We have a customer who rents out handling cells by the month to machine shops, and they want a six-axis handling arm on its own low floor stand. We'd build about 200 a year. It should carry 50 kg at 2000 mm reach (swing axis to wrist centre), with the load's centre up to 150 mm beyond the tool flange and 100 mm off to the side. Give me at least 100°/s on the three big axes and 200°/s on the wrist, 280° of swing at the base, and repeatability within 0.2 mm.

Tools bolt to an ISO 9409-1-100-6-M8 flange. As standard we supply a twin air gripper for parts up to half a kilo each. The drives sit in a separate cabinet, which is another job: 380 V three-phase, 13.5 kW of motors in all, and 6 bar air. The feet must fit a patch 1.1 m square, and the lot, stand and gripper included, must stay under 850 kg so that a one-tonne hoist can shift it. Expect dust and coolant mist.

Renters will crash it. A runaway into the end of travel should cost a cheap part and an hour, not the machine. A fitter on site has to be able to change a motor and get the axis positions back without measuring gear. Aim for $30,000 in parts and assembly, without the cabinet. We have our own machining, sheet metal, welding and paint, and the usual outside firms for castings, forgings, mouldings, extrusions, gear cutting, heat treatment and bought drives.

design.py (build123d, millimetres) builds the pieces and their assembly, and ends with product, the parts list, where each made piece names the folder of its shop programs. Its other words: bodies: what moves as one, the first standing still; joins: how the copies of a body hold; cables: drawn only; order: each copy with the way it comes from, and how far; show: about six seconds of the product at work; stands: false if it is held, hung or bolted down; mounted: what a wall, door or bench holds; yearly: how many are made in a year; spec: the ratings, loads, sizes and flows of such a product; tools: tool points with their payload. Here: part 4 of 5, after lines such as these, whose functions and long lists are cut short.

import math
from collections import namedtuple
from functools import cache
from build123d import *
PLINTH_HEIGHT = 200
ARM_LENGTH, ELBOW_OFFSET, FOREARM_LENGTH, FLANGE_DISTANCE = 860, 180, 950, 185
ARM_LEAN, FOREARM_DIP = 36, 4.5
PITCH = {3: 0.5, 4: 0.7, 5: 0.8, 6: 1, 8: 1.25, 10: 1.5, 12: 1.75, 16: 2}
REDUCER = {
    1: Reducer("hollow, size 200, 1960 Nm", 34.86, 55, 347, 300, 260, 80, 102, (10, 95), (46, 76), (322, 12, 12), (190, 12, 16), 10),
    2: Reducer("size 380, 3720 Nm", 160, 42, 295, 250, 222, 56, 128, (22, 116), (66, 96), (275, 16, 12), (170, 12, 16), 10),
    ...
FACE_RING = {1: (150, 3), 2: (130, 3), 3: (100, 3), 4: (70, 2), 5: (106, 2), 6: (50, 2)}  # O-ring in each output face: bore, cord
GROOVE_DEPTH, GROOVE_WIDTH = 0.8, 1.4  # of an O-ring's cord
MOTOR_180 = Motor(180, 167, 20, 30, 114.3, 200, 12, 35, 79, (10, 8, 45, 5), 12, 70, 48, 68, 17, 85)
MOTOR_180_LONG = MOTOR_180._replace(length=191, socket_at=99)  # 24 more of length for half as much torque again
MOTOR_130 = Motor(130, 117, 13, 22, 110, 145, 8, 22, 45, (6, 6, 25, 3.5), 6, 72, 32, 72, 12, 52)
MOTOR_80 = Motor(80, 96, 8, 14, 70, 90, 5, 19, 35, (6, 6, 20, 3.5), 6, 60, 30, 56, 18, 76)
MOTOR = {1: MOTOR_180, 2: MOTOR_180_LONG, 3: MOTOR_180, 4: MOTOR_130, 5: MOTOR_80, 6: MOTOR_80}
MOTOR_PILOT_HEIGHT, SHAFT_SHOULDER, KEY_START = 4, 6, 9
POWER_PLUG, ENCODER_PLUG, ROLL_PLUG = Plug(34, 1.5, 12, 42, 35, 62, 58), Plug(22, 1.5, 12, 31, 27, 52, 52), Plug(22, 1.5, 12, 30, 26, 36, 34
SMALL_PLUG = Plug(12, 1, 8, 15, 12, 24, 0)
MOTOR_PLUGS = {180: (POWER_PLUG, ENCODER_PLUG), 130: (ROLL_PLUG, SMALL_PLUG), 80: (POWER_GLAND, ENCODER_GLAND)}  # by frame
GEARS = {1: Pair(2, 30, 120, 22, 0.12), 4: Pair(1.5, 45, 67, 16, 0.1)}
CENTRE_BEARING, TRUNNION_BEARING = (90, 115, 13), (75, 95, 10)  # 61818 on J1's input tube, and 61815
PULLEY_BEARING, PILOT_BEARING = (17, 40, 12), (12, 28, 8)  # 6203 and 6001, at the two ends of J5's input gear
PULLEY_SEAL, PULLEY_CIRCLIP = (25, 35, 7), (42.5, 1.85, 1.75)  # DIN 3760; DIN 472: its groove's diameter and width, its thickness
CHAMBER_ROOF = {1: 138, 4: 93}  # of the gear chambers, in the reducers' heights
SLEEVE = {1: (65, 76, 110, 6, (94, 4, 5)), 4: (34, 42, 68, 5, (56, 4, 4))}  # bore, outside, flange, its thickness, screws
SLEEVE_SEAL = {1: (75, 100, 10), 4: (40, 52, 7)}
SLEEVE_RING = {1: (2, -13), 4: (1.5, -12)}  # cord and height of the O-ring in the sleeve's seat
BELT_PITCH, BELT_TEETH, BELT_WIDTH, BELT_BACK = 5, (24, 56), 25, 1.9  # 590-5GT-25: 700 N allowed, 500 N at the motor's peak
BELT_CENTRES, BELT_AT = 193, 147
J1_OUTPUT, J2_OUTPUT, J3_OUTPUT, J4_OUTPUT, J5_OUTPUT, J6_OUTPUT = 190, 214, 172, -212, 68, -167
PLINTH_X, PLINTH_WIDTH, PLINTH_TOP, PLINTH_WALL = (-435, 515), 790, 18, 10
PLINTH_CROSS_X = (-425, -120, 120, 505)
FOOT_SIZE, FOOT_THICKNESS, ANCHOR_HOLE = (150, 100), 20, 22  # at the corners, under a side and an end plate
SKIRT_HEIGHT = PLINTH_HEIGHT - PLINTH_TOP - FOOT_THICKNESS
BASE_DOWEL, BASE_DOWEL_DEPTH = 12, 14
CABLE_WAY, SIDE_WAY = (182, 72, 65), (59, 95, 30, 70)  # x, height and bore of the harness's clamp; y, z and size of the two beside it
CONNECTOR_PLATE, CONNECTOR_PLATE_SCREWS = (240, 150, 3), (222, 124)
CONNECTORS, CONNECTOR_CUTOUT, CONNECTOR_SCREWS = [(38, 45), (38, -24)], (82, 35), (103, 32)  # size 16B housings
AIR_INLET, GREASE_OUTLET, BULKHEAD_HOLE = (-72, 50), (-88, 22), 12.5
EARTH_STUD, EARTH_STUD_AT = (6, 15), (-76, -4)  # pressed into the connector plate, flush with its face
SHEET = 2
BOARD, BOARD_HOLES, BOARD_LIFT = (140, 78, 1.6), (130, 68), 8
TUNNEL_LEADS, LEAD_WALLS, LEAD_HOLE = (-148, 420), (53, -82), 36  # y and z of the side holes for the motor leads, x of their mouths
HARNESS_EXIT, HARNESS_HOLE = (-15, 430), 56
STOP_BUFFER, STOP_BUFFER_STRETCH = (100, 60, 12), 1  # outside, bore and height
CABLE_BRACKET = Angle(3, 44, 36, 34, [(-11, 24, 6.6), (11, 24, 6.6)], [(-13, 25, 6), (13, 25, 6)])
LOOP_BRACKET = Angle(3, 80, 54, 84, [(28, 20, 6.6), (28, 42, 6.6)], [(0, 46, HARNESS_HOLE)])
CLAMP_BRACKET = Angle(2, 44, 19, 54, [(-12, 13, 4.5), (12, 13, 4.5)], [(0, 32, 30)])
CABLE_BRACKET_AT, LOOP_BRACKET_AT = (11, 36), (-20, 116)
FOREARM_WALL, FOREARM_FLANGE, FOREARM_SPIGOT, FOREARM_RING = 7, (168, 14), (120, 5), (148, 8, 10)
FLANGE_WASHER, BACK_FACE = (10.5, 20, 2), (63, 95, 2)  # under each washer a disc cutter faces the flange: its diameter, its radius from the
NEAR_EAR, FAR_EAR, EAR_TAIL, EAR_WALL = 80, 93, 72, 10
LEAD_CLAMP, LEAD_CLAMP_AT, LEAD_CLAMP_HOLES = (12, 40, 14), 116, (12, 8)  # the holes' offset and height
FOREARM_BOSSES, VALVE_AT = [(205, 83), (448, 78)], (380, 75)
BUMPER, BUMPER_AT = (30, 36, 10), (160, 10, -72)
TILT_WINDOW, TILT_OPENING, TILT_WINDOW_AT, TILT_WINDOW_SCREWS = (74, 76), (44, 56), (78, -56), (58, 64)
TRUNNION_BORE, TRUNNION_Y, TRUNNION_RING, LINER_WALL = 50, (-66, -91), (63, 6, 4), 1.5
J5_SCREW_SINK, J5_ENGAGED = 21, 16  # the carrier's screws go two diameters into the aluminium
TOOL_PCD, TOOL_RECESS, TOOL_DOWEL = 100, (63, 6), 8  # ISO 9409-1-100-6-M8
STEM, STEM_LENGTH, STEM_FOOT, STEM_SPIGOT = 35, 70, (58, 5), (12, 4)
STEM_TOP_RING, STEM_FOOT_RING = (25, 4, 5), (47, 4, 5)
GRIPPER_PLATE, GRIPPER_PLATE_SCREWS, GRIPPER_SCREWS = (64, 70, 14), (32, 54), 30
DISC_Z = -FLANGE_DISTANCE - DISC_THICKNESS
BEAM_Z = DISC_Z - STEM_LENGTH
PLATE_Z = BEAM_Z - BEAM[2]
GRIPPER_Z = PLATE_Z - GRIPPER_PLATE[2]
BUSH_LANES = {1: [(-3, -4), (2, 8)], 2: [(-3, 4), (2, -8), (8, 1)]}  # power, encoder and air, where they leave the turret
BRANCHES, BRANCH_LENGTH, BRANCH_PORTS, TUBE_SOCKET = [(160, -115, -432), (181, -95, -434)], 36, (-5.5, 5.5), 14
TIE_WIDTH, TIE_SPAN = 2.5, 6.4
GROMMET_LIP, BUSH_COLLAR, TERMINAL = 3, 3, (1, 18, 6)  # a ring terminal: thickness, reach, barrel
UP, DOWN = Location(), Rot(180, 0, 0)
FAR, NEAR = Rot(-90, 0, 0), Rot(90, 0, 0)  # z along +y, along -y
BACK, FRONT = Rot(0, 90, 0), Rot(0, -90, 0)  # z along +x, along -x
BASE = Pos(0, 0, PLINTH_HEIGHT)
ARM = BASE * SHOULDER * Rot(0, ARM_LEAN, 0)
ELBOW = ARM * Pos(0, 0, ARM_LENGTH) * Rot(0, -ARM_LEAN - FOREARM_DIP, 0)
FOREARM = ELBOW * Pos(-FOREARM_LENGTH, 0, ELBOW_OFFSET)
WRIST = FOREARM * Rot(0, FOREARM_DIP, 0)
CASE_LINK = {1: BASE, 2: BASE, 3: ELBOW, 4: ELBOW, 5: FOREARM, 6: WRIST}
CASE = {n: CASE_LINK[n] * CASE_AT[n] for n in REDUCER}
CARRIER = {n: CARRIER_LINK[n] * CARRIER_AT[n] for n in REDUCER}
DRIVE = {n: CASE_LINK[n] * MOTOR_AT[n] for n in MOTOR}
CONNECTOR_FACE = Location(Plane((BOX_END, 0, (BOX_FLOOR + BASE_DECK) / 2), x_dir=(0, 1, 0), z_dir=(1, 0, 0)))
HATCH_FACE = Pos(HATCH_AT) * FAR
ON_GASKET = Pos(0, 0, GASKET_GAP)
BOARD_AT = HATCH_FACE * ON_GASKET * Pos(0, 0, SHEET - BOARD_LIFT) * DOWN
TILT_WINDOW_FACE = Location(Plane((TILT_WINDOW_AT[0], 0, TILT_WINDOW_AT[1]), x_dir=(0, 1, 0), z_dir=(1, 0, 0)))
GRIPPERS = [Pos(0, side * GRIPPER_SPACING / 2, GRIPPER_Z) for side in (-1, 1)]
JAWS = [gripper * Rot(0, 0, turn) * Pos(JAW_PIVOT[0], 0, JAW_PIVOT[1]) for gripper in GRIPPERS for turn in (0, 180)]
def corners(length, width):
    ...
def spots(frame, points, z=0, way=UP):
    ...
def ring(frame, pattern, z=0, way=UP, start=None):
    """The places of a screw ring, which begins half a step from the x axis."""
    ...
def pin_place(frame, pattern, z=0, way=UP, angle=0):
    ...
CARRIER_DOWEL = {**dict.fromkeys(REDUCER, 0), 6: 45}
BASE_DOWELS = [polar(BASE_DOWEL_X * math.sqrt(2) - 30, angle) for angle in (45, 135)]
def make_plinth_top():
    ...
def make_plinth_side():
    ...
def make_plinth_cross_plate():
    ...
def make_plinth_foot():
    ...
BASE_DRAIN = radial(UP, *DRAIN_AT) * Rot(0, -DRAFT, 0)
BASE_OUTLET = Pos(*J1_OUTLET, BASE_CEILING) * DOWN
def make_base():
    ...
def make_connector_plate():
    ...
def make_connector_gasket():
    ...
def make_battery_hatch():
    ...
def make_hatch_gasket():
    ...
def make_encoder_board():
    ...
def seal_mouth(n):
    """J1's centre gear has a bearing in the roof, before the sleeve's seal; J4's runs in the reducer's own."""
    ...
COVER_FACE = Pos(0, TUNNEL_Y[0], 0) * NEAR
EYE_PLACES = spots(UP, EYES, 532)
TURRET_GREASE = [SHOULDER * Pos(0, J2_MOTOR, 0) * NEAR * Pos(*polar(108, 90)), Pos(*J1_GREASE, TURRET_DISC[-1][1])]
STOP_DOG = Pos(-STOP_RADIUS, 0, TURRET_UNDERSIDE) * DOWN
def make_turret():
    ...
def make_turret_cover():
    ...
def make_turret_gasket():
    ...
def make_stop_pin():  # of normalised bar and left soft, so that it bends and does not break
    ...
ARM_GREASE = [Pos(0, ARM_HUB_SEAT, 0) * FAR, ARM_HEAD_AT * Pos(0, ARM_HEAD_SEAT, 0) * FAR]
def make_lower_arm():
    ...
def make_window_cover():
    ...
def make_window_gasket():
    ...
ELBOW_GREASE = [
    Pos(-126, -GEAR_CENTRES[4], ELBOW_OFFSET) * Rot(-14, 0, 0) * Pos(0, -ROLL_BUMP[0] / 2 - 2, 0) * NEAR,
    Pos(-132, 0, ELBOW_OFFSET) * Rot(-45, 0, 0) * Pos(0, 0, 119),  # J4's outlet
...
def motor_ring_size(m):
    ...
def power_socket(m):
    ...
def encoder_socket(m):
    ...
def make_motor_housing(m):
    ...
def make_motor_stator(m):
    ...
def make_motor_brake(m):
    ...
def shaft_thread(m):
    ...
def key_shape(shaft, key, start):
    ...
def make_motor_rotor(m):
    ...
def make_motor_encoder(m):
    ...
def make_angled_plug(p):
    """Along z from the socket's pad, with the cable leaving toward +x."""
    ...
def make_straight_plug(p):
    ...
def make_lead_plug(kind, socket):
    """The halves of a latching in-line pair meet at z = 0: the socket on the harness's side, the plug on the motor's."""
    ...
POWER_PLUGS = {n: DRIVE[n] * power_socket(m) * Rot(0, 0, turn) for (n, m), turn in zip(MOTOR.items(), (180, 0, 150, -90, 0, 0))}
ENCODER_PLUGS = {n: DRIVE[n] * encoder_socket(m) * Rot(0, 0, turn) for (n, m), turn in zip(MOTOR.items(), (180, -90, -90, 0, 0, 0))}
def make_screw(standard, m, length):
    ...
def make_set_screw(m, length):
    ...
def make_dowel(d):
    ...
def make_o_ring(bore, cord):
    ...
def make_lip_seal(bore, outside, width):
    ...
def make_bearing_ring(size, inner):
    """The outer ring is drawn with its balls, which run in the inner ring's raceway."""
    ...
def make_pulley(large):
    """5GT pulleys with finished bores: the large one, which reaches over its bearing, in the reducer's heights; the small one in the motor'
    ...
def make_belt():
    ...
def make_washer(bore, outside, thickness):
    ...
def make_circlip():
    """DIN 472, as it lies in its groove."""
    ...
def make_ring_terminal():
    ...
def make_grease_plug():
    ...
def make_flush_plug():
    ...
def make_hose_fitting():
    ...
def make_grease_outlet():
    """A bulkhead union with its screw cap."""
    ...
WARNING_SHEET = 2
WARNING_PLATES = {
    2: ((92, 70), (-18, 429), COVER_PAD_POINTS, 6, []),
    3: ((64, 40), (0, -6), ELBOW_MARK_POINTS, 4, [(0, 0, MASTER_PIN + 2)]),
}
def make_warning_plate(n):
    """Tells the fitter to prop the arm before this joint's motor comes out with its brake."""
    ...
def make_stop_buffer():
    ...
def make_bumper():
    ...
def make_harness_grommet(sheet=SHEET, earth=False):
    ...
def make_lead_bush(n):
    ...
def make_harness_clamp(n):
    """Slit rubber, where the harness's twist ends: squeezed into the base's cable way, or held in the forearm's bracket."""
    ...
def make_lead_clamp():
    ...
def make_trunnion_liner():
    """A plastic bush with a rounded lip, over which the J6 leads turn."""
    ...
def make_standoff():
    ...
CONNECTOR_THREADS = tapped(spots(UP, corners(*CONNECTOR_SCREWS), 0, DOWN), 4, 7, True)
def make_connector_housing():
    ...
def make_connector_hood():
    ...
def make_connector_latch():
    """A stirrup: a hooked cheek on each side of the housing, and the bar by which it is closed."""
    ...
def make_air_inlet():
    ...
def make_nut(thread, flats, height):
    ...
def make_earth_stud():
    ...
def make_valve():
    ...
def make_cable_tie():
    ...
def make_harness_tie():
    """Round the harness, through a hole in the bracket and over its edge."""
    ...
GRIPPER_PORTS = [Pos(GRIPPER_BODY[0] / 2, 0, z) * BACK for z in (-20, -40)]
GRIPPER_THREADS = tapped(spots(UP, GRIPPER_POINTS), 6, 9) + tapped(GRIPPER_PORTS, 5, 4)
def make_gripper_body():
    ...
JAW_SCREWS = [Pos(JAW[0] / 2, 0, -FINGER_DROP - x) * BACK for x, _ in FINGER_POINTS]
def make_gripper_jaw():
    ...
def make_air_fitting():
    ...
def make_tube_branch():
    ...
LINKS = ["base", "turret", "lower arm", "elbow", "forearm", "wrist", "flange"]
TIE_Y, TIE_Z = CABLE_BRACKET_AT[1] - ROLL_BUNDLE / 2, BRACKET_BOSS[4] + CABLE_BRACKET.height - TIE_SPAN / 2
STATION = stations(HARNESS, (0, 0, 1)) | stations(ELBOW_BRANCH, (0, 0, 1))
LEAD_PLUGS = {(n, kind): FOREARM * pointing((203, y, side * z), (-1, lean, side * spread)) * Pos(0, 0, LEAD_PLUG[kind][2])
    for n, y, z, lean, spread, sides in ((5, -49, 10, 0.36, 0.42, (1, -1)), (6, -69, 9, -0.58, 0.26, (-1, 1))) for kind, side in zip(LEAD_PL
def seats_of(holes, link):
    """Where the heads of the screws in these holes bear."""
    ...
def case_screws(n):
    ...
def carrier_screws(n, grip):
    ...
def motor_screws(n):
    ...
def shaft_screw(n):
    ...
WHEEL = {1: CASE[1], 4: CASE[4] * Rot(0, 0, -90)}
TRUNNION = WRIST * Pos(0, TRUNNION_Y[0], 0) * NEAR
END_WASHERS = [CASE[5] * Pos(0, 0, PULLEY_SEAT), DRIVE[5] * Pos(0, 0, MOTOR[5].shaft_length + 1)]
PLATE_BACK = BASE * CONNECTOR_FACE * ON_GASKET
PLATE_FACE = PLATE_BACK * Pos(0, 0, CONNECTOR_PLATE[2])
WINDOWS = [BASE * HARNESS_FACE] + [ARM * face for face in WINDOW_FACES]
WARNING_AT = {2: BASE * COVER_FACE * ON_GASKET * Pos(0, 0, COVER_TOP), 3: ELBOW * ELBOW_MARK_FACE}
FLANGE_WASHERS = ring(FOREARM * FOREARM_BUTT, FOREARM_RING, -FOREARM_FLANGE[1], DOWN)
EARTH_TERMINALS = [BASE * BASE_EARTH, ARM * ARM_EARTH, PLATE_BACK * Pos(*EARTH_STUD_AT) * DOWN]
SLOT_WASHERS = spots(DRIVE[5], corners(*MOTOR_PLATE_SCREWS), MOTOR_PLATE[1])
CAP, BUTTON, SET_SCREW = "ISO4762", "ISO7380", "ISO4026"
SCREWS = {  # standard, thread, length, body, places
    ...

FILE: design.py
    "Bracket screw": (CAP, 6, 12, "elbow", [ELBOW * p * Pos(0, 0, CABLE_BRACKET.thickness) for p in BRACKET_PLACES]),
    "J3 plate screw": (BUTTON, 4, 10, "elbow", spots(WARNING_AT[3], ELBOW_MARK_POINTS, WARNING_SHEET)),
    "J4 case screw": (CAP, 8, 30, "elbow", case_screws(4)),
    "J4 wheel screw": (CAP, 5, 12, "J4 gear", seats_of(wheel_holes(4), WHEEL[4])),
    "J4 motor screw": (CAP, 8, 25, "elbow", motor_screws(4)),
    "J4 shaft screw": (CAP, 6, 16, "J4 rotor", shaft_screw(4)),
    "J4 carrier screw": (CAP, 8, 30, "forearm", carrier_screws(4, -ROLL_FACE - 9)),
    "J4 sleeve screw": (CAP, 4, 12, "forearm", seats_of(sleeve_holes(4), CARRIER[4])),
    "Forearm screw": (CAP, 10, 35, "forearm", [p * Pos(0, 0, FLANGE_WASHER[2]) for p in FLANGE_WASHERS]),
    "Boss screw": (CAP, 5, 8, "forearm", [FOREARM * BOSS_SCREW]),
    "Bumper screw": (CAP, 5, 12, "forearm", [FOREARM * BUMPER_PLACE * Pos(0, 0, BUMPER[2] - 6)]),
    "Clamp bracket screw": (CAP, 4, 10, "forearm", [FOREARM * p * Pos(0, 0, CLAMP_BRACKET.thickness) for p in CLAMP_BRACKET_SCREWS]),
    "Lead clamp screw": (CAP, 4, 16, "forearm", [FOREARM * LEAD_CLAMP_PLACE * Pos(0, 0, LEAD_CLAMP[2] - 5)]),
    "Valve screw": (CAP, 4, 35, "forearm", spots(FOREARM * VALVE_PLACE, VALVE_SCREWS, 28)),
    "J5 case screw": (CAP, 6, 40, "forearm", seats_of(CAP_SCREWS, CASE[5])),
    "J5 motor screw": (CAP, 5, 14, "forearm", motor_screws(5)),
    "Motor plate screw": (CAP, 5, 16, "forearm", [p * Pos(0, 0, SLOT_WASHER[2]) for p in SLOT_WASHERS]),
    "J5 input screw": (BUTTON, 6, 16, "J5 gear", [END_WASHERS[0] * Pos(0, 0, END_WASHER[2])]),
    "J5 shaft screw": (BUTTON, 6, 12, "J5 rotor", [END_WASHERS[1] * Pos(0, 0, END_WASHER[2])]),
    "Cable cover screw": (BUTTON, 4, 12, "forearm", spots(FOREARM * NEAR_SIDE * ON_GASKET, ear_screws(NEAR_EAR), SHEET)),
    "Belt cover screw": (BUTTON, 4, 12, "forearm", spots(FOREARM * FAR_SIDE * ON_GASKET, ear_screws(FAR_EAR), SHEET)),
    "J5 carrier screw": (CAP, 8, 60, "wrist", ring(CARRIER[5], REDUCER[5].carrier_ring, REDUCER[5].length - J5_SCREW_SINK)),
    "Trunnion screw": (CAP, 4, 20, "wrist", seats_of(TRUNNION_HOLES, TRUNNION)),
    "Wrist cover screw": (BUTTON, 4, 10, "wrist", spots(WRIST * TILT_WINDOW_FACE * ON_GASKET, corners(*TILT_WINDOW_SCREWS), SHEET)),
    "J6 case screw": (CAP, 6, 50, "wrist", case_screws(6)),
    "J6 motor screw": (CAP, 5, 14, "wrist", motor_screws(6)),
    "J6 shaft screw": (CAP, 6, 20, "J6 rotor", shaft_screw(6)),
    "J6 carrier screw": (CAP, 8, 20, "flange", carrier_screws(6, -TOOL_FACE - 9)),
    "Tool screw": (CAP, 8, 20, "flange", ring(WRIST, TOOL_RING, DISC_Z, DOWN)),
    "Stem screw": (CAP, 5, 20, "flange", ring(WRIST, STEM_TOP_RING, DISC_Z + DISC_TOP - 6)),

    "Beam screw": (CAP, 5, 16, "flange", ring(WRIST, STEM_FOOT_RING, BEAM_Z + STEM_FOOT[1])),
    "Gripper plate screw": (CAP, 5, 25, "flange", spots(WRIST, PLATE_SCREWS, GRIPPER_Z, DOWN)),
    "Gripper screw": (CAP, 6, 16, "flange", [p for g in GRIPPERS for p in spots(WRIST * g, GRIPPER_POINTS, GRIPPER_PLATE[2] - 7)]),
    "Finger screw": (CAP, 4, 16, None, [WRIST * jaw * p for jaw in JAWS for p in JAW_SCREWS]),
}


def case_dowel(n):
    r = REDUCER[n]
    return pin_place(CASE[n], r.case_ring, r.flange[n != 5], DOWN if n == 6 else UP)


def carrier_dowel(n):
    return pin_place(CARRIER[n], REDUCER[n].carrier_ring, angle=CARRIER_DOWEL[n])


DOWELS = {  # diameter, the piece that it is pressed into, body, places
    "Base dowel": (BASE_DOWEL, "Plinth top", "base", spots(BASE, BASE_DOWELS)),
    "J1 carrier dowel": (REDUCER[1].dowel, "Base", "base", carrier_dowel(1)),
    "J1 case dowel": (REDUCER[1].dowel, "J1 reducer case", "turret", case_dowel(1)),
    "J2 case dowel": (REDUCER[2].dowel, "J2 reducer case", "turret", case_dowel(2)),
    "J2 carrier dowel": (REDUCER[2].dowel, "Lower arm", "lower arm", carrier_dowel(2)),
    "J3 carrier dowel": (REDUCER[3].dowel, "Lower arm", "lower arm", carrier_dowel(3)),
    "J3 case dowel": (REDUCER[3].dowel, "J3 reducer case", "elbow", case_dowel(3)),
    "J4 case dowel": (REDUCER[4].dowel, "J4 reducer case", "elbow", case_dowel(4)),
    "J4 carrier dowel": (REDUCER[4].dowel, "Roll flange", "forearm", carrier_dowel(4)),
    "Forearm dowel": (6, "Roll flange", "forearm", pin_place(FOREARM * FOREARM_BUTT, FOREARM_RING, 0, DOWN)),
    "J5 case dowel": (REDUCER[5].dowel, "Forearm", "forearm", case_dowel(5)),
    "J5 carrier dowel": (REDUCER[5].dowel, "Tilting housing", "wrist", carrier_dowel(5)),
    "J6 case dowel": (REDUCER[6].dowel, "Motor adapter", "wrist", case_dowel(6)),
    "J6 carrier dowel": (REDUCER[6].dowel, "Tool flange", "flange", carrier_dowel(6)),
    "Tool dowel": (TOOL_DOWEL, "Tool flange", "flange", pin_place(WRIST, TOOL_RING, 1.5 - FLANGE_DISTANCE, DOWN)),
}


def screws(name):
    standard, m, length, _, places = SCREWS[name]
    return placed(places, make_set_screw(m, length) if standard == SET_SCREW else make_screw(standard, m, length))


def dowels(name):
    d, _, _, places = DOWELS[name]
    return [p * Pos(0, 0, -d) * make_dowel(d) for p in places]


def placed(places, piece):
    return [p * piece for p in places]


def main_bearings(n):
    return placed([CASE[n] * Pos(0, 0, z) for z in main_bearing(REDUCER[n])[3]], make_main_bearing(n))


def output_seal(n):
    return CASE[n] * Pos(0, 0, REDUCER[n].case[0]) * make_lip_seal(*seal_size(REDUCER[n]))


def case_o_ring(n):
    return CASE[n] * Pos(0, 0, pilot_ring(n)[2]) * make_o_ring(*ring_size(*pilot_ring(n)))


def sleeve_o_ring(n):
    return CARRIER[n] * Pos(0, 0, SLEEVE_RING[n][1]) * make_o_ring(*ring_size(SLEEVE[n][1], *SLEEVE_RING[n]))


def face_o_ring(face, bore, cord):
    return face * Pos(0, 0, (0.5 - GROOVE_DEPTH) * cord) * make_o_ring(bore, cord)


def carrier_o_ring(n):
    return face_o_ring(CARRIER[n] * DOWN, *FACE_RING[n])


def motor_o_ring(n):
    return face_o_ring(DRIVE[n], *motor_ring_size(MOTOR[n]))


def motor_key(n):
    return DRIVE[n] * key_shape(MOTOR[n].shaft, MOTOR[n].key, KEY_START)


def sleeve_seal(n):
    return CASE_LINK[n] * seal_mouth(n) * Pos(0, 0, -SLEEVE_SEAL[n][2] - 2) * make_lip_seal(*SLEEVE_SEAL[n])


BEARINGS = {  # name, size, grams, place
    "J1 centre": ("61818", CENTRE_BEARING, 280, CASE[1] * Pos(0, 0, CHAMBER_ROOF[1])),
    "Trunnion": ("61815-2RS", TRUNNION_BEARING, 150, FOREARM * EAR_FLOOR * DOWN),
    "Pulley": ("6203-2RS", PULLEY_BEARING, 65, CASE[5] * Pos(0, 0, CAP_BEARING)),
    "Pilot": ("6001", PILOT_BEARING, 22, CASE[5] * DOWN),
}


def bearing_ring(name, inner):
    _, size, _, place = BEARINGS[name]
    return place * make_bearing_ring(size, inner)


SKIRT_MIDDLE = FOOT_THICKNESS + SKIRT_HEIGHT / 2
FEET = [Pos(x, side * (PLINTH_WIDTH / 2 - PLINTH_WALL), 0) * Rot(0, 0, 90 * side) for x in (PLINTH_X[0] + FOOT_SIZE[1] / 2, PLINTH_X[1] - FOOT_SIZE[1] / 2) for side in (-1, 1)]
SIDES = [Pos(sum(PLINTH_X) / 2, side * (PLINTH_WIDTH / 2 - PLINTH_WALL) + PLINTH_WALL / 2, SKIRT_MIDDLE) * NEAR for side in (-1, 1)]
CROSS_PLATES = [Location(Plane((x - PLINTH_WALL / 2, 0, SKIRT_MIDDLE), x_dir=(0, 1, 0), z_dir=(1, 0, 0))) for x in PLINTH_CROSS_X]
CONNECTOR_PLACES = spots(PLATE_FACE, CONNECTORS)
LATCHES = [p * Rot(0, 0, turn) for p in CONNECTOR_PLACES for turn in (0, 180)]
LEAD_BUSHES = {n: BASE * Location(Plane((x, *TUNNEL_LEADS), (0, 1, 0), (way, 0, 0))) for n, x, way in ((1, LEAD_WALLS[0], 1), (2, LEAD_WALLS[1], -1))}
HARNESS_TIES = [ELBOW * Pos(CABLE_BRACKET_AT[0] + x + TIE_WIDTH / 2, TIE_Y, TIE_Z) * FRONT for x, _, _ in CABLE_BRACKET.leg_holes]
# Each reducer is flushed from an inlet to an outlet. J1 is filled through the turret's roof; its old grease leaves under the carrier,
# by a hose to the connector plate. The first plug drains the dry well round J1.
GREASE_PLUGS = [
    ("base", BASE * BASE_DRAIN), *[("turret", BASE * p) for p in TURRET_GREASE],
    *[("lower arm", ARM * p) for p in ARM_GREASE], *[("elbow", ELBOW * p) for p in ELBOW_GREASE], *[("forearm", CASE[5] * p) for p in CAP_GREASE],
]
FLUSH_PLUGS = [CASE[6] * ADAPTER_GREASE * Pos(0, 0, -0.2), CARRIER[6] * TOOL_GREASE * Pos(0, 0, -0.2)]
FITTINGS = [WRIST * g * port for g in GRIPPERS for port in GRIPPER_PORTS]
TUBE_BRANCHES = [WRIST * Pos(point) for point in BRANCHES]
MAIN, WRISTS = (DRIVE[1], DRIVE[3]), (DRIVE[5], DRIVE[6])

if __name__ == "__main__":
    assembly = Compound(children=[
        Pos(0, 0, PLINTH_HEIGHT - PLINTH_TOP) * make_plinth_top(),  # Plinth top-1
        *placed(SIDES, make_plinth_side()),  # Plinth side
        *placed(CROSS_PLATES, make_plinth_cross_plate()),  # Plinth cross plate
        *placed(FEET, make_plinth_foot()),  # Plinth foot
        BASE * make_base(),  # Base-1
        BASE * CONNECTOR_FACE * make_connector_gasket(),  # Connector gasket-1
        PLATE_BACK * make_connector_plate(),  # Connector plate-1
        *placed(CONNECTOR_PLACES, make_connector_housing()),  # Connector housing
        *placed(CONNECTOR_PLACES, make_connector_hood()),  # Connector hood
        *placed(LATCHES, make_connector_latch()),  # Connector latch
        PLATE_FACE * Pos(*AIR_INLET) * make_air_inlet(),  # Air inlet-1
        PLATE_FACE * Pos(*GREASE_OUTLET) * make_grease_outlet(),  # Grease outlet-1
        *placed(spots(PLATE_BACK, (AIR_INLET, GREASE_OUTLET), 0, DOWN), make_nut(12, 18, 6)),  # Bulkhead nut
        BASE * BASE_OUTLET * make_hose_fitting(),  # Hose fitting-1
        BASE * HATCH_FACE * make_hatch_gasket(),  # Hatch gasket-1
        BASE * HATCH_FACE * ON_GASKET * make_battery_hatch(),  # Battery hatch-1
        *placed(spots(BASE * HATCH_FACE * ON_GASKET, corners(*BOARD_HOLES), SHEET, DOWN), make_standoff()),  # Standoff
        BASE * BOARD_AT * make_encoder_board(),  # Encoder board-1
        CARRIER[1] * make_cable_sleeve(1),  # J1 sleeve-1
        STATION["J1 clamp"] * make_harness_clamp(1),  # J1 harness clamp-1
        WHEEL[1] * make_centre_wheel(1),  # J1 wheel-1
        DRIVE[1] * make_pinion(1),  # J1 pinion-1
        BASE * make_turret(),  # Turret-1
        BASE * COVER_FACE * make_turret_gasket(),  # Turret gasket-1
        BASE * COVER_FACE * ON_GASKET * make_turret_cover(),  # Turret cover-1
        WARNING_AT[2] * make_warning_plate(2),  # J2 warning plate-1
        *placed([BASE * p for p in EYE_PLACES], make_grease_plug()),  # Eye plug
        BASE * STOP_DOG * make_stop_pin(),  # Stop pin-1
        BASE * STOP_DOG * make_stop_buffer(),  # Stop buffer-1
        LEAD_BUSHES[1] * make_lead_bush(1),  # J1 lead bush-1
        LEAD_BUSHES[2] * make_lead_bush(2),  # J2 lead bush-1
        STATION["turret grommet"] * make_harness_grommet(earth=True),  # Turret grommet-1
        *placed([STATION["lower window"], STATION["upper window"]], make_harness_grommet()),  # Arm grommet
        STATION["loop bracket"] * make_harness_grommet(LOOP_BRACKET.thickness),  # Elbow grommet-1
        *placed(EARTH_TERMINALS, make_ring_terminal()),  # Earth terminal
        EARTH_TERMINALS[2] * Pos(0, 0, -CONNECTOR_PLATE[2]) * make_earth_stud(),  # Earth stud-1
        EARTH_TERMINALS[2] * Pos(0, 0, TERMINAL[0]) * make_nut(6, 10, 5.2),  # Earth nut-1
        *placed([p for _, p in GREASE_PLUGS], make_grease_plug()),  # Grease plug
        *placed(FLUSH_PLUGS, make_flush_plug()),  # Flush plug
        ARM * make_lower_arm(),  # Lower arm-1
        *placed(WINDOWS, make_window_gasket()),  # Window gasket
        *placed([face * ON_GASKET for face in WINDOWS], make_window_cover()),  # Window cover
        ELBOW * make_elbow_housing(),  # Elbow housing-1
        ELBOW * CABLE_BRACKET_PLACE * make_cable_bracket(),  # Cable bracket-1
        ELBOW * LOOP_BRACKET_PLACE * make_loop_bracket(),  # Loop bracket-1
        WARNING_AT[3] * make_warning_plate(3),  # J3 warning plate-1
        *placed(HARNESS_TIES, make_harness_tie()),  # Harness tie
        WHEEL[4] * make_centre_wheel(4),  # J4 wheel-1
        DRIVE[4] * make_pinion(4),  # J4 pinion-1
        CARRIER[4] * make_cable_sleeve(4),  # J4 sleeve-1
        STATION["J4 clamp"] * make_harness_clamp(4),  # J4 harness clamp-1
        CARRIER[4] * make_roll_flange(),  # Roll flange-1
        FOREARM * make_forearm(),  # Forearm-1
        *placed(FLANGE_WASHERS, make_washer(*FLANGE_WASHER)),  # Flange washer
        FOREARM * CLAMP_BRACKET_PLACE * make_clamp_bracket(),  # Clamp bracket-1
        FOREARM * LEAD_CLAMP_PLACE * make_lead_clamp(),  # Lead clamp-1
        FOREARM * BUMPER_PLACE * make_bumper(),  # Bumper-1
        FOREARM * NEAR_SIDE * make_cable_gasket(),  # Cable gasket-1
        FOREARM * NEAR_SIDE * ON_GASKET * make_cable_cover(),  # Cable cover-1
        FOREARM * FAR_SIDE * make_belt_gasket(),  # Belt gasket-1
        FOREARM * FAR_SIDE * ON_GASKET * make_belt_cover(),  # Belt cover-1
        FOREARM * VALVE_PLACE * make_valve(),  # Valve-1
        FOREARM * Location(Plane((VALVE_AT[0] + 18, 0, 0), x_dir=(0, 1, 0), z_dir=(1, 0, 0))) * make_cable_tie(),  # Cable tie-1
        DRIVE[5] * make_motor_plate(),  # Motor plate-1
        *placed(SLOT_WASHERS, make_washer(*SLOT_WASHER)),  # Slot washer
        CASE[5] * make_bend_cap(),  # Bend cap-1
        CASE[5] * make_pulley(True),  # Reducer pulley-1
        DRIVE[5] * make_pulley(False),  # Motor pulley-1
        CASE[5] * Pos(0, 0, BELT_AT - J5_OUTPUT) * make_belt(),  # Belt-1
        *placed(END_WASHERS, make_washer(*END_WASHER)),  # End washer
        CASE[5] * key_shape(PULLEY_BEARING[0], PULLEY_KEY, PULLEY_KEY_START),  # Pulley key-1
        CASE[5] * Pos(0, 0, CAP_SEAL + PULLEY_SEAL[2]) * DOWN * make_lip_seal(*PULLEY_SEAL),  # J5 input seal-1
        bearing_ring("Pulley", True),  # Pulley bearing inner-1
        bearing_ring("Pulley", False),  # Pulley bearing outer-1
        CASE[5] * Pos(0, 0, CAP_CIRCLIP) * make_circlip(),  # Circlip-1
        bearing_ring("Pilot", True),  # Pilot bearing inner-1
        bearing_ring("Pilot", False),  # Pilot bearing outer-1
        WRIST * make_tilting_housing(),  # Tilting housing-1
        WRIST * TILT_WINDOW_FACE * make_wrist_gasket(),  # Wrist gasket-1
        WRIST * TILT_WINDOW_FACE * ON_GASKET * make_wrist_cover(),  # Wrist cover-1
        TRUNNION * make_trunnion(),  # Trunnion-1
        TRUNNION * make_trunnion_liner(),  # Trunnion liner-1
        bearing_ring("Trunnion", True),  # Trunnion bearing inner-1
        bearing_ring("Trunnion", False),  # Trunnion bearing outer-1
        CASE[6] * make_motor_adapter(),  # Motor adapter-1
        CARRIER[6] * make_tool_flange(),  # Tool flange-1
        WRIST * Pos(0, 0, DISC_Z) * make_gripper_disc(),  # Gripper disc-1
        WRIST * Pos(0, 0, BEAM_Z) * make_gripper_stem(),  # Gripper stem-1
        WRIST * Pos(0, 0, PLATE_Z) * make_gripper_beam(),  # Gripper beam-1
        *placed([WRIST * g for g in GRIPPERS], make_gripper_plate()),  # Gripper plate
        *placed([WRIST * g for g in GRIPPERS], make_gripper_body()),  # Gripper body
        *placed([WRIST * jaw for jaw in JAWS], make_gripper_jaw()),  # Gripper jaw
        *placed([WRIST * jaw * FINGER_AT for jaw in JAWS], make_finger()),  # Finger
        *placed(FITTINGS, make_air_fitting()),  # Air fitting
        *placed(TUBE_BRANCHES, make_tube_branch()),  # Tube branch
        CASE[1] * make_reducer_case(1),  # J1 reducer case-1
        CARRIER[1] * make_reducer_carrier(1),  # J1 reducer carrier-1
        WHEEL[1] * make_reducer_input(1),  # J1 reducer input-1
        *main_bearings(1),  # J1 main bearing
        output_seal(1),  # J1 output seal-1
        case_o_ring(1),  # J1 case O-ring-1
        carrier_o_ring(1),  # J1 carrier O-ring-1
        motor_key(1),  # J1 key-1
        motor_o_ring(1),  # J1 motor O-ring-1
        bearing_ring("J1 centre", True),  # J1 centre bearing inner-1
        bearing_ring("J1 centre", False),  # J1 centre bearing outer-1
        sleeve_seal(1),  # J1 sleeve seal-1
        sleeve_o_ring(1),  # J1 sleeve O-ring-1
        CASE[2] * make_reducer_case(2),  # J2 reducer case-1
        CARRIER[2] * make_reducer_carrier(2),  # J2 reducer carrier-1
        DRIVE[2] * make_reducer_input(2),  # J2 reducer input-1
        *main_bearings(2),  # J2 main bearing
        output_seal(2),  # J2 output seal-1
        case_o_ring(2),  # J2 case O-ring-1
        carrier_o_ring(2),  # J2 carrier O-ring-1
        motor_key(2),  # J2 key-1
        motor_o_ring(2),  # J2 motor O-ring-1
        CASE[3] * make_reducer_case(3),  # J3 reducer case-1
        CARRIER[3] * make_reducer_carrier(3),  # J3 reducer carrier-1
        DRIVE[3] * make_reducer_input(3),  # J3 reducer input-1
        *main_bearings(3),  # J3 main bearing
        output_seal(3),  # J3 output seal-1
        case_o_ring(3),  # J3 case O-ring-1
        carrier_o_ring(3),  # J3 carrier O-ring-1
        motor_key(3),  # J3 key-1
        motor_o_ring(3),  # J3 motor O-ring-1
        CASE[4] * make_reducer_case(4),  # J4 reducer case-1
        CARRIER[4] * make_reducer_carrier(4),  # J4 reducer carrier-1
        WHEEL[4] * make_reducer_input(4),  # J4 reducer input-1
        *main_bearings(4),  # J4 main bearing
        output_seal(4),  # J4 output seal-1
        case_o_ring(4),  # J4 case O-ring-1
        carrier_o_ring(4),  # J4 carrier O-ring-1
        motor_key(4),  # J4 key-1
        motor_o_ring(4),  # J4 motor O-ring-1
        sleeve_seal(4),  # J4 sleeve seal-1
        sleeve_o_ring(4),  # J4 sleeve O-ring-1
        CASE[5] * make_reducer_case(5),  # J5 reducer case-1
        CARRIER[5] * make_reducer_carrier(5),  # J5 reducer carrier-1
        CASE[5] * make_reducer_input(5),  # J5 reducer input-1
        *main_bearings(5),  # J5 main bearing
        output_seal(5),  # J5 output seal-1
        case_o_ring(5),  # J5 case O-ring-1
        carrier_o_ring(5),  # J5 carrier O-ring-1
        motor_key(5),  # J5 key-1
        CASE[6] * make_reducer_case(6),  # J6 reducer case-1
        CARRIER[6] * make_reducer_carrier(6),  # J6 reducer carrier-1
        DRIVE[6] * make_reducer_input(6),  # J6 reducer input-1
        *main_bearings(6),  # J6 main bearing
        output_seal(6),  # J6 output seal-1
        case_o_ring(6),  # J6 case O-ring-1
        carrier_o_ring(6),  # J6 carrier O-ring-1
        motor_key(6),  # J6 key-1
        motor_o_ring(6),  # J6 motor O-ring-1
        *placed(MAIN, make_motor_housing(MOTOR_180)),  # Main motor housing
        *placed(MAIN, make_motor_stator(MOTOR_180)),  # Main motor stator
        *placed(MAIN, make_motor_rotor(MOTOR_180)),  # Main motor rotor
        *placed(MAIN, make_motor_brake(MOTOR_180)),  # Main motor brake
        *placed(MAIN, make_motor_encoder(MOTOR_180)),  # Main motor encoder
        DRIVE[2] * make_motor_housing(MOTOR_180_LONG),  # Shoulder motor housing-1
        DRIVE[2] * make_motor_stator(MOTOR_180_LONG),  # Shoulder motor stator-1
        DRIVE[2] * make_motor_rotor(MOTOR_180_LONG),  # Shoulder motor rotor-1
        DRIVE[2] * make_motor_brake(MOTOR_180_LONG),  # Shoulder motor brake-1
        DRIVE[2] * make_motor_encoder(MOTOR_180_LONG),  # Shoulder motor encoder-1
        DRIVE[4] * make_motor_housing(MOTOR_130),  # Roll motor housing-1
        DRIVE[4] * make_motor_stator(MOTOR_130),  # Roll motor stator-1
        DRIVE[4] * make_motor_rotor(MOTOR_130),  # Roll motor rotor-1
        DRIVE[4] * make_motor_brake(MOTOR_130),  # Roll motor brake-1
        DRIVE[4] * make_motor_encoder(MOTOR_130),  # Roll motor encoder-1
        *placed(WRISTS, make_motor_housing(MOTOR_80)),  # Wrist motor housing
        *placed(WRISTS, make_motor_stator(MOTOR_80)),  # Wrist motor stator
        *placed(WRISTS, make_motor_rotor(MOTOR_80)),  # Wrist motor rotor
        *placed(WRISTS, make_motor_brake(MOTOR_80)),  # Wrist motor brake
        *placed(WRISTS, make_motor_encoder(MOTOR_80)),  # Wrist motor encoder
        *[POWER_PLUGS[n] * make_angled_plug(POWER_PLUG) for n in (1, 2, 3)],  # Power plug
        *[ENCODER_PLUGS[n] * make_angled_plug(ENCODER_PLUG) for n in (1, 2, 3)],  # Encoder plug
        POWER_PLUGS[4] * make_angled_plug(ROLL_PLUG),  # Roll power plug-1
        ENCODER_PLUGS[4] * make_straight_plug(SMALL_PLUG),  # Small encoder plug-1
        *[LEAD_PLUGS[n, "power"] * make_lead_plug("power", False) for n in (5, 6)],  # Wrist power plug
        *[LEAD_PLUGS[n, "power"] * make_lead_plug("power", True) for n in (5, 6)],  # Wrist power socket
        *[LEAD_PLUGS[n, "encoder"] * make_lead_plug("encoder", False) for n in (5, 6)],  # Wrist encoder plug
        *[LEAD_PLUGS[n, "encoder"] * make_lead_plug("encoder", True) for n in (5, 6)],  # Wrist encoder socket
        *dowels("Base dowel"),  # Base dowel
        *dowels("J1 carrier dowel"),  # J1 carrier dowel
        *dowels("J1 case dowel"),  # J1 case dowel
        *dowels("J2 case dowel"),  # J2 case dowel
        *dowels("J2 carrier dowel"),  # J2 carrier dowel
        *dowels("J3 carrier dowel"),  # J3 carrier dowel
        *dowels("J3 case dowel"),  # J3 case dowel
        *dowels("J4 case dowel"),  # J4 case dowel
        *dowels("J4 carrier dowel"),  # J4 carrier dowel
        *dowels("Forearm dowel"),  # Forearm dowel
        *dowels("J5 case dowel"),  # J5 case dowel
        *dowels("J5 carrier dowel"),  # J5 carrier dowel
        *dowels("J6 case dowel"),  # J6 case dowel
        *dowels("J6 carrier dowel"),  # J6 carrier dowel
        *dowels("Tool dowel"),  # Tool dowel
        *screws("Base screw"),  # Base screw
        *screws("Connector plate screw"),  # Connector plate screw
        *screws("Connector screw"),  # Connector screw
        *screws("Box screw"),  # Box screw
        *screws("Hatch screw"),  # Hatch screw
        *screws("Board screw"),  # Board screw

        *screws("Base earth screw"),  # Base earth screw
        *screws("J1 carrier screw"),  # J1 carrier screw
        *screws("J1 sleeve screw"),  # J1 sleeve screw
        *screws("J1 case screw"),  # J1 case screw
        *screws("J1 wheel screw"),  # J1 wheel screw
        *screws("J1 motor screw"),  # J1 motor screw
        *screws("J1 shaft screw"),  # J1 shaft screw
        *screws("Turret cover screw"),  # Turret cover screw
        *screws("J2 plate screw"),  # J2 plate screw
        *screws("Turret window screw"),  # Turret window screw
        *screws("Stop screw"),  # Stop screw
        *screws("J2 case screw"),  # J2 case screw
        *screws("J2 motor screw"),  # J2 motor screw
        *screws("J2 shaft screw"),  # J2 shaft screw
        *screws("J2 carrier screw"),  # J2 carrier screw
        *screws("Arm earth screw"),  # Arm earth screw
        *screws("Window cover screw"),  # Window cover screw
        *screws("J3 carrier screw"),  # J3 carrier screw
        *screws("J3 case screw"),  # J3 case screw
        *screws("J3 motor screw"),  # J3 motor screw
        *screws("J3 shaft screw"),  # J3 shaft screw
        *screws("Bracket screw"),  # Bracket screw
        *screws("J3 plate screw"),  # J3 plate screw
        *screws("J4 case screw"),  # J4 case screw
        *screws("J4 wheel screw"),  # J4 wheel screw
        *screws("J4 motor screw"),  # J4 motor screw
        *screws("J4 shaft screw"),  # J4 shaft screw
        *screws("J4 carrier screw"),  # J4 carrier screw
        *screws("J4 sleeve screw"),  # J4 sleeve screw
        *screws("Forearm screw"),  # Forearm screw
        *screws("Boss screw"),  # Boss screw
        *screws("Bumper screw"),  # Bumper screw
        *screws("Clamp bracket screw"),  # Clamp bracket screw
        *screws("Lead clamp screw"),  # Lead clamp screw
        *screws("Valve screw"),  # Valve screw
        *screws("J5 case screw"),  # J5 case screw
        *screws("J5 motor screw"),  # J5 motor screw
        *screws("Motor plate screw"),  # Motor plate screw
        *screws("J5 input screw"),  # J5 input screw
        *screws("J5 shaft screw"),  # J5 shaft screw
        *screws("Cable cover screw"),  # Cable cover screw
        *screws("Belt cover screw"),  # Belt cover screw
        *screws("J5 carrier screw"),  # J5 carrier screw
        *screws("Trunnion screw"),  # Trunnion screw
        *screws("Wrist cover screw"),  # Wrist cover screw
        *screws("J6 case screw"),  # J6 case screw
        *screws("J6 motor screw"),  # J6 motor screw
        *screws("J6 shaft screw"),  # J6 shaft screw
        *screws("J6 carrier screw"),  # J6 carrier screw
        *screws("Tool screw"),  # Tool screw
        *screws("Stem screw"),  # Stem screw
        *screws("Beam screw"),  # Beam screw
        *screws("Gripper plate screw"),  # Gripper plate screw
        *screws("Gripper screw"),  # Gripper screw
        *screws("Finger screw"),  # Finger screw
    ])


# ================================================================ product
RED, BLACK, GREY, STEEL = "#c5261f paint", "#17181a paint", "#3c3f43 paint", "blackened steel"
ALUMINIUM, RUBBER = "aluminium", "black rubber"
IRON, CAST_ALLOY, BAR_ALLOY, SHEET_ALLOY, MILD = "ductile iron", "aluminium A356", "aluminium 6061-T6", "aluminium 5052-H32", "mild steel S235"
ALLOY_STEEL, FOAM = "alloy steel 42CrMo4", "foam"
# The A356 castings are solution treated and aged to T6 before they are machined: 165 MPa yield, 135 MPa in shear.
MADE = {
    "Plinth top": (MILD, BLACK), "Plinth side": (MILD, BLACK), "Plinth cross plate": (MILD, BLACK), "Plinth foot": (MILD, BLACK),
    "Base": (IRON, BLACK), "Connector plate": (MILD, BLACK), "Battery hatch": (MILD, BLACK), "Encoder board": ("FR4", "green plastic"),
    "J1 sleeve": ("steel C45", STEEL), "J1 wheel": (ALLOY_STEEL, "steel"), "J1 pinion": (ALLOY_STEEL, "steel"),
    "Turret": (IRON, RED), "Turret cover": (CAST_ALLOY, RED), "Stop pin": ("structural steel S355", STEEL),
    "Lower arm": (IRON, RED), "Window cover": (MILD, RED),
    "Elbow housing": (IRON, RED), "Cable bracket": (MILD, "zinc steel"), "Loop bracket": (MILD, "zinc steel"),
    "J4 sleeve": ("steel C45", STEEL), "J4 wheel": (ALLOY_STEEL, "steel"), "J4 pinion": (ALLOY_STEEL, "steel"), "Roll flange": ("steel C45", RED),
    "Forearm": (CAST_ALLOY, RED), "Cable cover": (SHEET_ALLOY, GREY), "Belt cover": (SHEET_ALLOY, GREY),
    "Clamp bracket": (MILD, "zinc steel"), "Motor plate": (MILD, "zinc steel"), "Bend cap": (BAR_ALLOY, ALUMINIUM),
    "Tilting housing": (CAST_ALLOY, RED), "Wrist cover": (SHEET_ALLOY, GREY), "Trunnion": ("steel C45", STEEL),
    "Motor adapter": (BAR_ALLOY, RED), "Tool flange": (ALLOY_STEEL, STEEL),
    "Gripper disc": (BAR_ALLOY, ALUMINIUM), "Gripper stem": (BAR_ALLOY, ALUMINIUM), "Gripper beam": (BAR_ALLOY, ALUMINIUM),
    "Gripper plate": (BAR_ALLOY, ALUMINIUM), "Finger": (BAR_ALLOY, ALUMINIUM),
    **{f"{cover} gasket": (FOAM, RUBBER) for cover in ("Connector", "Hatch", "Turret", "Window", "Cable", "Belt", "Wrist")},
}
# Motor types: joints, watts, rated torque in N m, top speed in rpm, kilograms.
MOTOR_TYPES = {"Main": ((1, 3), 3000, 19, 3000, 20), "Shoulder": ((2,), 4500, 28.6, 3000, 24),
    "Roll": ((4,), 1000, 4.77, 3000, 7.5), "Wrist": ((5, 6), 1000, 3.18, 5000, 3.6)}
MOTOR_PARTS = {"housing": (0.48, BLACK, "aluminium"), "stator": (0.21, "copper", "copper"), "rotor": (0.2, "steel", "steel"),
    "brake": (0.08, "zinc steel", "steel"), "encoder": (0.03, BLACK, "aluminium")}
MOTOR_TYPE = {n: (kind, joints.index(n) + 1) for kind, (joints, *_) in MOTOR_TYPES.items() for n in joints}
POWER_PLUG_OF = {1: "Power plug-1", 2: "Power plug-2", 3: "Power plug-3", 4: "Roll power plug-1"}
ENCODER_PLUG_OF = {1: "Encoder plug-1", 2: "Encoder plug-2", 3: "Encoder plug-3", 4: "Small encoder plug-1"}
LEAD_PAIRS = {(n, kind): [f"Wrist {kind} {half}-{n - 4}" for half in ("plug", "socket")] for n, kind in LEAD_PLUGS}
JAW_BODIES = [f"jaw {k}" for k in range(1, 5)]


def xyz(place, *point):
    return [round(v, 3) for v in (place * Pos(*point)).position]


def heading(place, *way):
    return [round(v, 5) for v in ((place * Pos(*(way or (0, 0, 1)))).position - place.position).normalized()]


def female(holes):
    return [{"male": False, "d": h.thread, "pitch": PITCH[h.thread], "from": xyz(h.place), "to": xyz(h.place, 0, 0, -h.thread_depth)} for h in holes if h.thread]


def male(d, length, place=UP, pitch=None):
    return [{"male": True, "d": d, "pitch": pitch or PITCH[d], "from": xyz(place), "to": xyz(place, 0, 0, length)}]


def bought(name, finish, material, grams=None, threads=()):
    return {"bought": name, "finish": finish, "material": material, **({"grams": round(grams, 1)} if grams else {}), **({"threads": threads} if threads else {})}


def o_ring(bore, cord):
    return {"bought": f"ORING {bore}x{cord}", "material": "rubber NBR"}


def numbered(name, count):
    return [f"{name}-{k + 1}" for k in range(count)]


def each(name):
    return numbered(name, len((SCREWS.get(name) or DOWELS[name])[-1]))


def motor_part(n, part):
    kind, number = MOTOR_TYPE[n]
    return f"{kind} motor {part}-{number}"


def piece_list():
    pieces = {name: {"folder": name.lower().replace(" ", "_"), "material": material, "finish": finish} for name, (material, finish) in MADE.items()}
    pieces |= {name: {"bought": f"{standard} M{m}x{length}", "finish": STEEL} for name, (standard, m, length, _, _) in SCREWS.items()}
    pieces["J6 case screw"]["finish"] = RED
    pieces |= {name: {"bought": f"ISO2338 {d}x{2 * d}"} for name, (d, *_) in DOWELS.items()}
    for kind, (joints, watts, torque, _, kg) in MOTOR_TYPES.items():
        m = MOTOR[joints[0]]
        name = f"AC servo motor, {m.frame} frame, 380 V {watts} W, {torque} Nm, with oil seal, 24 V brake and 17-bit absolute encoder"
        power, encoder = MOTOR_PLUGS[m.frame]
        threads = {"rotor": female(shaft_thread(m))}
        if power.pitch:
            threads["housing"] = male(power.thread, power.socket, power_socket(m), power.pitch)
            threads["encoder"] = male(encoder.thread, encoder.socket, encoder_socket(m), encoder.pitch)
        pieces |= {f"{kind} motor {part}": bought(name, finish, material, 1000 * kg * share, threads.get(part))
            for part, (share, finish, material) in MOTOR_PARTS.items()}
    for n, r in REDUCER.items():
        name = f"cycloidal reducer, {r.size}, {r.ratio}:1, with its input gear and {'tapered roller' if n == 4 else 'angular-contact'} main bearings"
        width, height, length, _ = MOTOR[n].key
        pieces |= {
            f"J{n} reducer case": bought(name, RED if n == 6 else STEEL, "steel", 270 * r.kg),
            f"J{n} reducer carrier": bought(name, "steel", "steel", 630 * r.kg, female(carrier_threads(n))),
            f"J{n} reducer input": bought(name, "steel", "steel", 40 * r.kg, female(input_threads(n))),
            f"J{n} main bearing": bought(name, "chrome", "steel", 30 * r.kg),
            f"J{n} output seal": bought("rotary shaft seal {} x {} x {}, FKM".format(*seal_size(r)), RUBBER, "rubber FKM"),
            f"J{n} case O-ring": o_ring(*ring_size(*pilot_ring(n))),
            f"J{n} carrier O-ring": o_ring(*FACE_RING[n]),
            f"J{n} key": bought(f"parallel key DIN 6885 A {width} x {height} x {length}", "steel", "steel"),
        }
        if n != 5:
            pieces[f"J{n} motor O-ring"] = o_ring(*motor_ring_size(MOTOR[n]))
    for n in GEARS:
        pieces[f"J{n} sleeve seal"] = bought("rotary shaft seal {} x {} x {}, FKM".format(*SLEEVE_SEAL[n]), RUBBER, "rubber FKM")
        pieces[f"J{n} sleeve O-ring"] = o_ring(*ring_size(SLEEVE[n][1], *SLEEVE_RING[n]))
    for name, (number, size, grams, _) in BEARINGS.items():
        pieces |= {f"{name} bearing {part}": bought("ball bearing {}, {} x {} x {}".format(number, *size), "chrome", "steel", grams * share)
            for part, share in (("inner", 0.3), ("outer", 0.7))}
    plugs = {
        "Power plug": (POWER_PLUG, "angled power and brake plug, size 22, 6 pins, 600 V 46 A", 190),
        "Encoder plug": (ENCODER_PLUG, "angled encoder plug, size 14, 7 pins", 80),
        "Roll power plug": (ROLL_PLUG, "angled power and brake plug, size 14, 6 pins, 500 V 13 A", 70),
        "Small encoder plug": (SMALL_PLUG, "encoder plug M12, 8 pins", 10),
    }
    for name, (plug, kind, grams) in plugs.items():
        pieces[name] = bought(f"keyed {kind}", "#202620 paint", "aluminium", grams, [{**male(plug.thread, plug.socket, pitch=plug.pitch)[0], "male": False}])
    for kind, name in (("power", "power and brake connector, 6 pins, 600 V 13 A"), ("encoder", "encoder connector, 9 pins")):
        pieces |= {f"Wrist {kind} {half}": bought(f"keyed latching in-line {name}: {half}", "white plastic", "PA6", 4) for half in ("plug", "socket")}
    connector = "heavy-duty connector, size 16B, keyed frame for four modules, with hood and two latches"
    gripper = "air gripper: 25 mm cylinder with two angular jaws, 180 degrees, 0.6 MPa"
    return pieces | {
        "Connector housing": bought(connector, "#8b9096 paint", "aluminium", 260, female(CONNECTOR_THREADS)),
        "Connector hood": bought(connector, "#8b9096 paint", "aluminium", 340),
        "Connector latch": bought(connector, "zinc steel", "steel", 30),
        "Air inlet": bought("bulkhead air coupling M12", "brass", "brass", 70, male(12, -12)),
        "Bulkhead nut": {"bought": "ISO4035 M12"},
        "Grease outlet": bought("bulkhead union M12 for 8 mm hose, with screw cap", "black plastic", "steel", 35, male(12, -12)),
        "Hose fitting": bought("straight fitting M10 for 8 mm hose", "brass", "brass", 18, male(10, -8)),
        "Standoff": {"bought": f"STANDOFF M3x{BOARD_LIFT}"},
        "Eye plug": bought("socket screw plug M10 with collar and thread sealant", STEEL, "steel", 10, male(10, -8)),  # where the shop's eyes lift the turret
        **{f"J{n} warning plate": bought("engraved plate {} x {}, PROP THE ARM BEFORE REMOVING THIS MOTOR".format(*WARNING_PLATES[n][0]),
            "#f2b705 paint", "aluminium", grams) for n, grams in ((2, 34), (3, 13))},
        "Stop buffer": bought("polyurethane ring buffer {} x {} x {}, 92 Shore A".format(*STOP_BUFFER), RUBBER, "TPU"),
        "Bumper": bought("rubber pad {} x {} x {} with a steel insert for one M5 screw".format(*BUMPER), RUBBER, "rubber NBR"),
        "J1 harness clamp": bought(f"slit cable clamp insert for a {CABLE_WAY[2]} mm bore", RUBBER, "rubber NBR"),
        "J4 harness clamp": bought("slit cable grommet 30 for 4 cables, for 2 mm sheet", RUBBER, "rubber NBR"),
        "Lead clamp": bought("twin cable clamp for one M4 screw", "black plastic", "PA6", 6),
        "Trunnion liner": bought(f"flanged cable bush {TRUNNION_BORE} x {TRUNNION_LENGTH}", "black plastic", "PA6", 7),
        **{f"J{n} lead bush": bought(f"slit cable bush {LEAD_HOLE} for {len(lanes)} lines", RUBBER, "rubber NBR") for n, lanes in BUSH_LANES.items()},
        "Turret grommet": bought(f"slit cable grommet {HARNESS_HOLE} for 9 cables, for 2 mm sheet", RUBBER, "rubber NBR"),
        "Arm grommet": bought(f"slit cable grommet {HARNESS_HOLE} for 8 cables, for 2 mm sheet", RUBBER, "rubber NBR"),
        "Elbow grommet": bought(f"slit cable grommet {HARNESS_HOLE} for 8 cables, for 3 mm sheet", RUBBER, "rubber NBR"),
        "Earth terminal": bought("ring terminal M6 for a 2.5 mm2 earth wire", "zinc steel", "copper", 2),
        "Earth stud": bought("self-clinching flush-head stud M{} x {}".format(*EARTH_STUD), "black zinc steel", "steel", 3,
            male(6, EARTH_STUD[1] - CONNECTOR_PLATE[2], Pos(0, 0, CONNECTOR_PLATE[2]))),
        "Earth nut": {"bought": "ISO4032 M6"},
        "Grease plug": bought("socket screw plug M10 with collar and thread sealant", STEEL, "steel", 10, male(10, -8)),
        "Flush plug": bought("socket screw plug M6 with thread sealant", STEEL, "steel", 1, male(6, -6)),
        "Valve": bought("5/2 solenoid valve, 24 V 3 W, with push-in fittings for one 8 and two 6 mm tubes", "black plastic", "aluminium", 130),
        "Cable tie": bought("cable tie 550 x 4", "black plastic", "PA6", 3) | {"flexible": True},
        "Harness tie": bought("cable tie 100 x 2.5", "black plastic", "PA6", 0.3) | {"flexible": True},
        "Slot washer": {"bought": "ISO7089 M5"},
        "Flange washer": {"bought": "ISO7089 M10", "finish": STEEL},
        "J5 input seal": bought("rotary shaft seal {} x {} x {}, FKM".format(*PULLEY_SEAL), RUBBER, "rubber FKM"),
        "Circlip": bought(f"retaining ring DIN 472 {PULLEY_BEARING[1]} x {PULLEY_CIRCLIP[2]}", STEEL, "spring steel", 5) | {"flexible": True},
        "Reducer pulley": bought(f"timing pulley 5GT, {BELT_TEETH[1]} teeth, {BELT_WIDTH} wide, web type, bore 17 with keyway", STEEL, "steel", 560),
        "Motor pulley": bought(f"timing pulley 5GT, {BELT_TEETH[0]} teeth, {BELT_WIDTH} wide, flanged, bore 19 with keyway", ALUMINIUM, "aluminium", 70),
        "Belt": bought(f"toothed belt 590-5GT-{BELT_WIDTH}", RUBBER, "rubber CR", 60),
        "End washer": bought("shaft end washer {} x {} x {}".format(*END_WASHER), "zinc steel", "steel"),
        "Pulley key": bought("parallel key DIN 6885 A {} x {} x {}".format(*PULLEY_KEY), "steel", "steel"),
        "Gripper body": bought(gripper, ALUMINIUM, "aluminium", 480, female(GRIPPER_THREADS)),
        "Gripper jaw": bought(gripper, "steel", "steel", 40),
        "Air fitting": bought("push-in fitting M5 for 6 mm tube", "black plastic", "brass", 6, male(5, -4)),
        "Tube branch": bought("push-in Y connector for 6 mm tube", "black plastic", "acetal (POM)", 7),
    }


def body_list():
    one = lambda *names: [f"{name}-1" for name in names]
    bodies = {
        "base": one("Base", "Plinth top", "J1 sleeve", "J1 sleeve O-ring", "J1 harness clamp", "Earth terminal"),
        "turret": one("Turret", "Turret cover", "Turret gasket", "Window cover", "Window gasket", "Stop pin", "Stop buffer", "Turret grommet",
            "J1 lead bush", "J2 lead bush", "J1 centre bearing outer", "J1 sleeve seal", "J2 warning plate") + numbered("Eye plug", 2),
        "lower arm": ["Lower arm-1", "Earth terminal-2", *numbered("Arm grommet", 2), *numbered("Window cover", 3)[1:], *numbered("Window gasket", 3)[1:]],
        "elbow": one("Elbow housing", "Cable bracket", "Loop bracket", "Elbow grommet", "J4 sleeve seal", "J3 warning plate") + numbered("Harness tie", 2),
        "forearm": one("Forearm", "Roll flange", "J4 sleeve", "J4 sleeve O-ring", "J4 harness clamp", "Clamp bracket", "Lead clamp", "Bumper")
        + one("Cable cover", "Cable gasket", "Belt cover", "Belt gasket", "Valve", "Cable tie", "Motor plate", "Bend cap", "Belt", "J5 input seal")
        + one("Circlip", "Pulley bearing outer", "Trunnion bearing outer") + numbered("Slot washer", 4) + numbered("Flange washer", 8)
        + [half for pair in LEAD_PAIRS.values() for half in pair],
        "wrist": one("Tilting housing", "Wrist cover", "Wrist gasket", "Trunnion", "Trunnion liner", "Trunnion bearing inner", "Pilot bearing outer",
            "Motor adapter", "Flush plug"),
        "flange": one("Tool flange", "Gripper disc", "Gripper stem", "Gripper beam") + numbered("Gripper plate", 2)
        + numbered("Gripper body", 2) + numbered("Air fitting", 4) + numbered("Tube branch", 2) + ["Flush plug-2"],
        **{f"J{n} rotor": [motor_part(n, "rotor"), f"J{n} key-1"] for n in MOTOR},
        "J1 gear": one("J1 wheel", "J1 centre bearing inner"),
        "J4 gear": one("J4 wheel"),
        "J5 gear": one("Reducer pulley", "Pulley key", "Pulley bearing inner", "Pilot bearing inner", "End washer"),
        **{body: [f"Gripper jaw-{k}", f"Finger-{k}", f"Finger screw-{2 * k - 1}", f"Finger screw-{2 * k}"] for k, body in enumerate(JAW_BODIES, 1)},
    }
    bodies["J5 rotor"] += ["Motor pulley-1", "End washer-2"]
    for n in REDUCER:
        bodies[HOST[n]] += one(f"J{n} reducer case", f"J{n} output seal", f"J{n} case O-ring") + numbered(f"J{n} main bearing", 2)
        bodies[HOST[n]] += [motor_part(n, part) for part in MOTOR_PARTS if part != "rotor"] + one(f"J{n} motor O-ring") * (n != 5)
        bodies[HOST[n]] += [plugs[n] for plugs in (POWER_PLUG_OF, ENCODER_PLUG_OF) if n in plugs]
        bodies[LINKS[n - 1 if n in CASE_TURNS else n]] += one(f"J{n} reducer carrier", f"J{n} carrier O-ring")
        bodies[INPUT_BODY[n]] += one(f"J{n} reducer input")
    for n in GEARS:
        bodies[f"J{n} rotor"] += one(f"J{n} pinion")
    for name, row in (SCREWS | DOWELS).items():
        if row[-2]:
            bodies[row[-2]] += each(name)
    for k, (body, _) in enumerate(GREASE_PLUGS, 1):
        bodies[body].append(f"Grease plug-{k}")
    return bodies


CASE_TURNS = (1, 3)  # here the motor and the reducer's case ride on the moving link
HOST = {n: LINKS[n if n in CASE_TURNS else n - 1] for n in REDUCER}
INPUT_BODY = {n: f"J{n} gear" if n in (1, 4, 5) else f"J{n} rotor" for n in REDUCER}
FIRST_STAGE = {1: GEARS[1].wheel / GEARS[1].pinion, 4: GEARS[4].wheel / GEARS[4].pinion, 5: BELT_TEETH[1] / BELT_TEETH[0]}
ELBOW_ANGLE, WRIST_ANGLE = ARM_LEAN + FOREARM_DIP, 90 - FOREARM_DIP
# Travel from the pose as drawn, speed in degrees a second, and the torques that each reducer allows, rated and in acceleration.
TRAVEL = {1: (-160, 160), 2: (-110 - ARM_LEAN, 70 - ARM_LEAN), 3: (ELBOW_ANGLE - 80, ELBOW_ANGLE + 80),
    4: (-180, 180), 5: (WRIST_ANGLE - 115, WRIST_ANGLE + 115), 6: (-360, 360)}
SPEED = {1: 120, 2: 100, 3: 120, 4: 200, 5: 200, 6: 280}
REDUCER_LIMIT = {1: (1960, 4900), 2: (3720, 9310), 3: (1600, 4000), 4: (445, 1030), 5: (410, 1030), 6: (167, 410)}
EFFICIENCY = 0.8


def hinge(name, on, moves, place, way=(0, 0, 1), travel=None):
    return {"name": name, "type": "hinge", "on": on, "moves": moves, "at": xyz(place), "axis": heading(place, *way), **({"range": list(travel)} if travel else {})}


def mechanism():
    joints, couples, drives = [], [], []
    for n, r in REDUCER.items():
        way = (0, 0, -1 if n in (2, 3) else 1)
        joints.append(hinge(f"J{n}", LINKS[n - 1], LINKS[n], CASE[n] * Pos(0, 0, r.length / 2), way, TRAVEL[n]))
        if n in FIRST_STAGE:
            joints.append(hinge(f"J{n} gear", HOST[n], f"J{n} gear", CASE[n] * Pos(0, 0, r.length + 8), way))
        joints.append(hinge(f"J{n} rotor", HOST[n], f"J{n} rotor", DRIVE[n], (0, 0, -1 if n in (1, 4, 6) else 1)))
        couples.append({"follows": INPUT_BODY[n], "drive": f"J{n}", "ratio": -r.ratio if n in CASE_TURNS else r.ratio,
            "between": [f"J{n} reducer input-1", f"J{n} reducer carrier-1"], "unit": True})
        if n in GEARS:
            couples.append({"follows": f"J{n} rotor", "drive": f"J{n} gear", "ratio": -FIRST_STAGE[n], "between": [f"J{n} pinion-1", f"J{n} wheel-1"]})
        torque = MOTOR_TYPES[MOTOR_TYPE[n][0]][2] * r.ratio * FIRST_STAGE.get(n, 1) * EFFICIENCY
        rated, peak = (math.floor(min(factor * torque, limit)) for factor, limit in zip((1, 3), REDUCER_LIMIT[n]))
        drives.append({"joint": f"J{n}", "by": [motor_part(n, "stator"), motor_part(n, "rotor")], "rated": rated, "peak": peak, "speed": SPEED[n], "brake": True})
    couples.append({"follows": "J5 rotor", "drive": "J5 gear", "between": ["Motor pulley-1", "Reducer pulley-1"], "belt": "Belt-1"})
    for k, (body, jaw) in enumerate(zip(JAW_BODIES, JAWS), 1):  # one piston moves both jaws of a gripper, and one valve both grippers
        joints.append(hinge(body, "flange", body, WRIST * jaw, (0, -1, 0), (0, 90)))
        drives.append({"joint": body, "by": [f"Gripper body-{(k + 1) // 2}", f"Gripper jaw-{k}"], "rated": 2.3, "peak": 2.7, "speed": 400})
    return {"joints": joints, "couples": couples, "drives": drives}
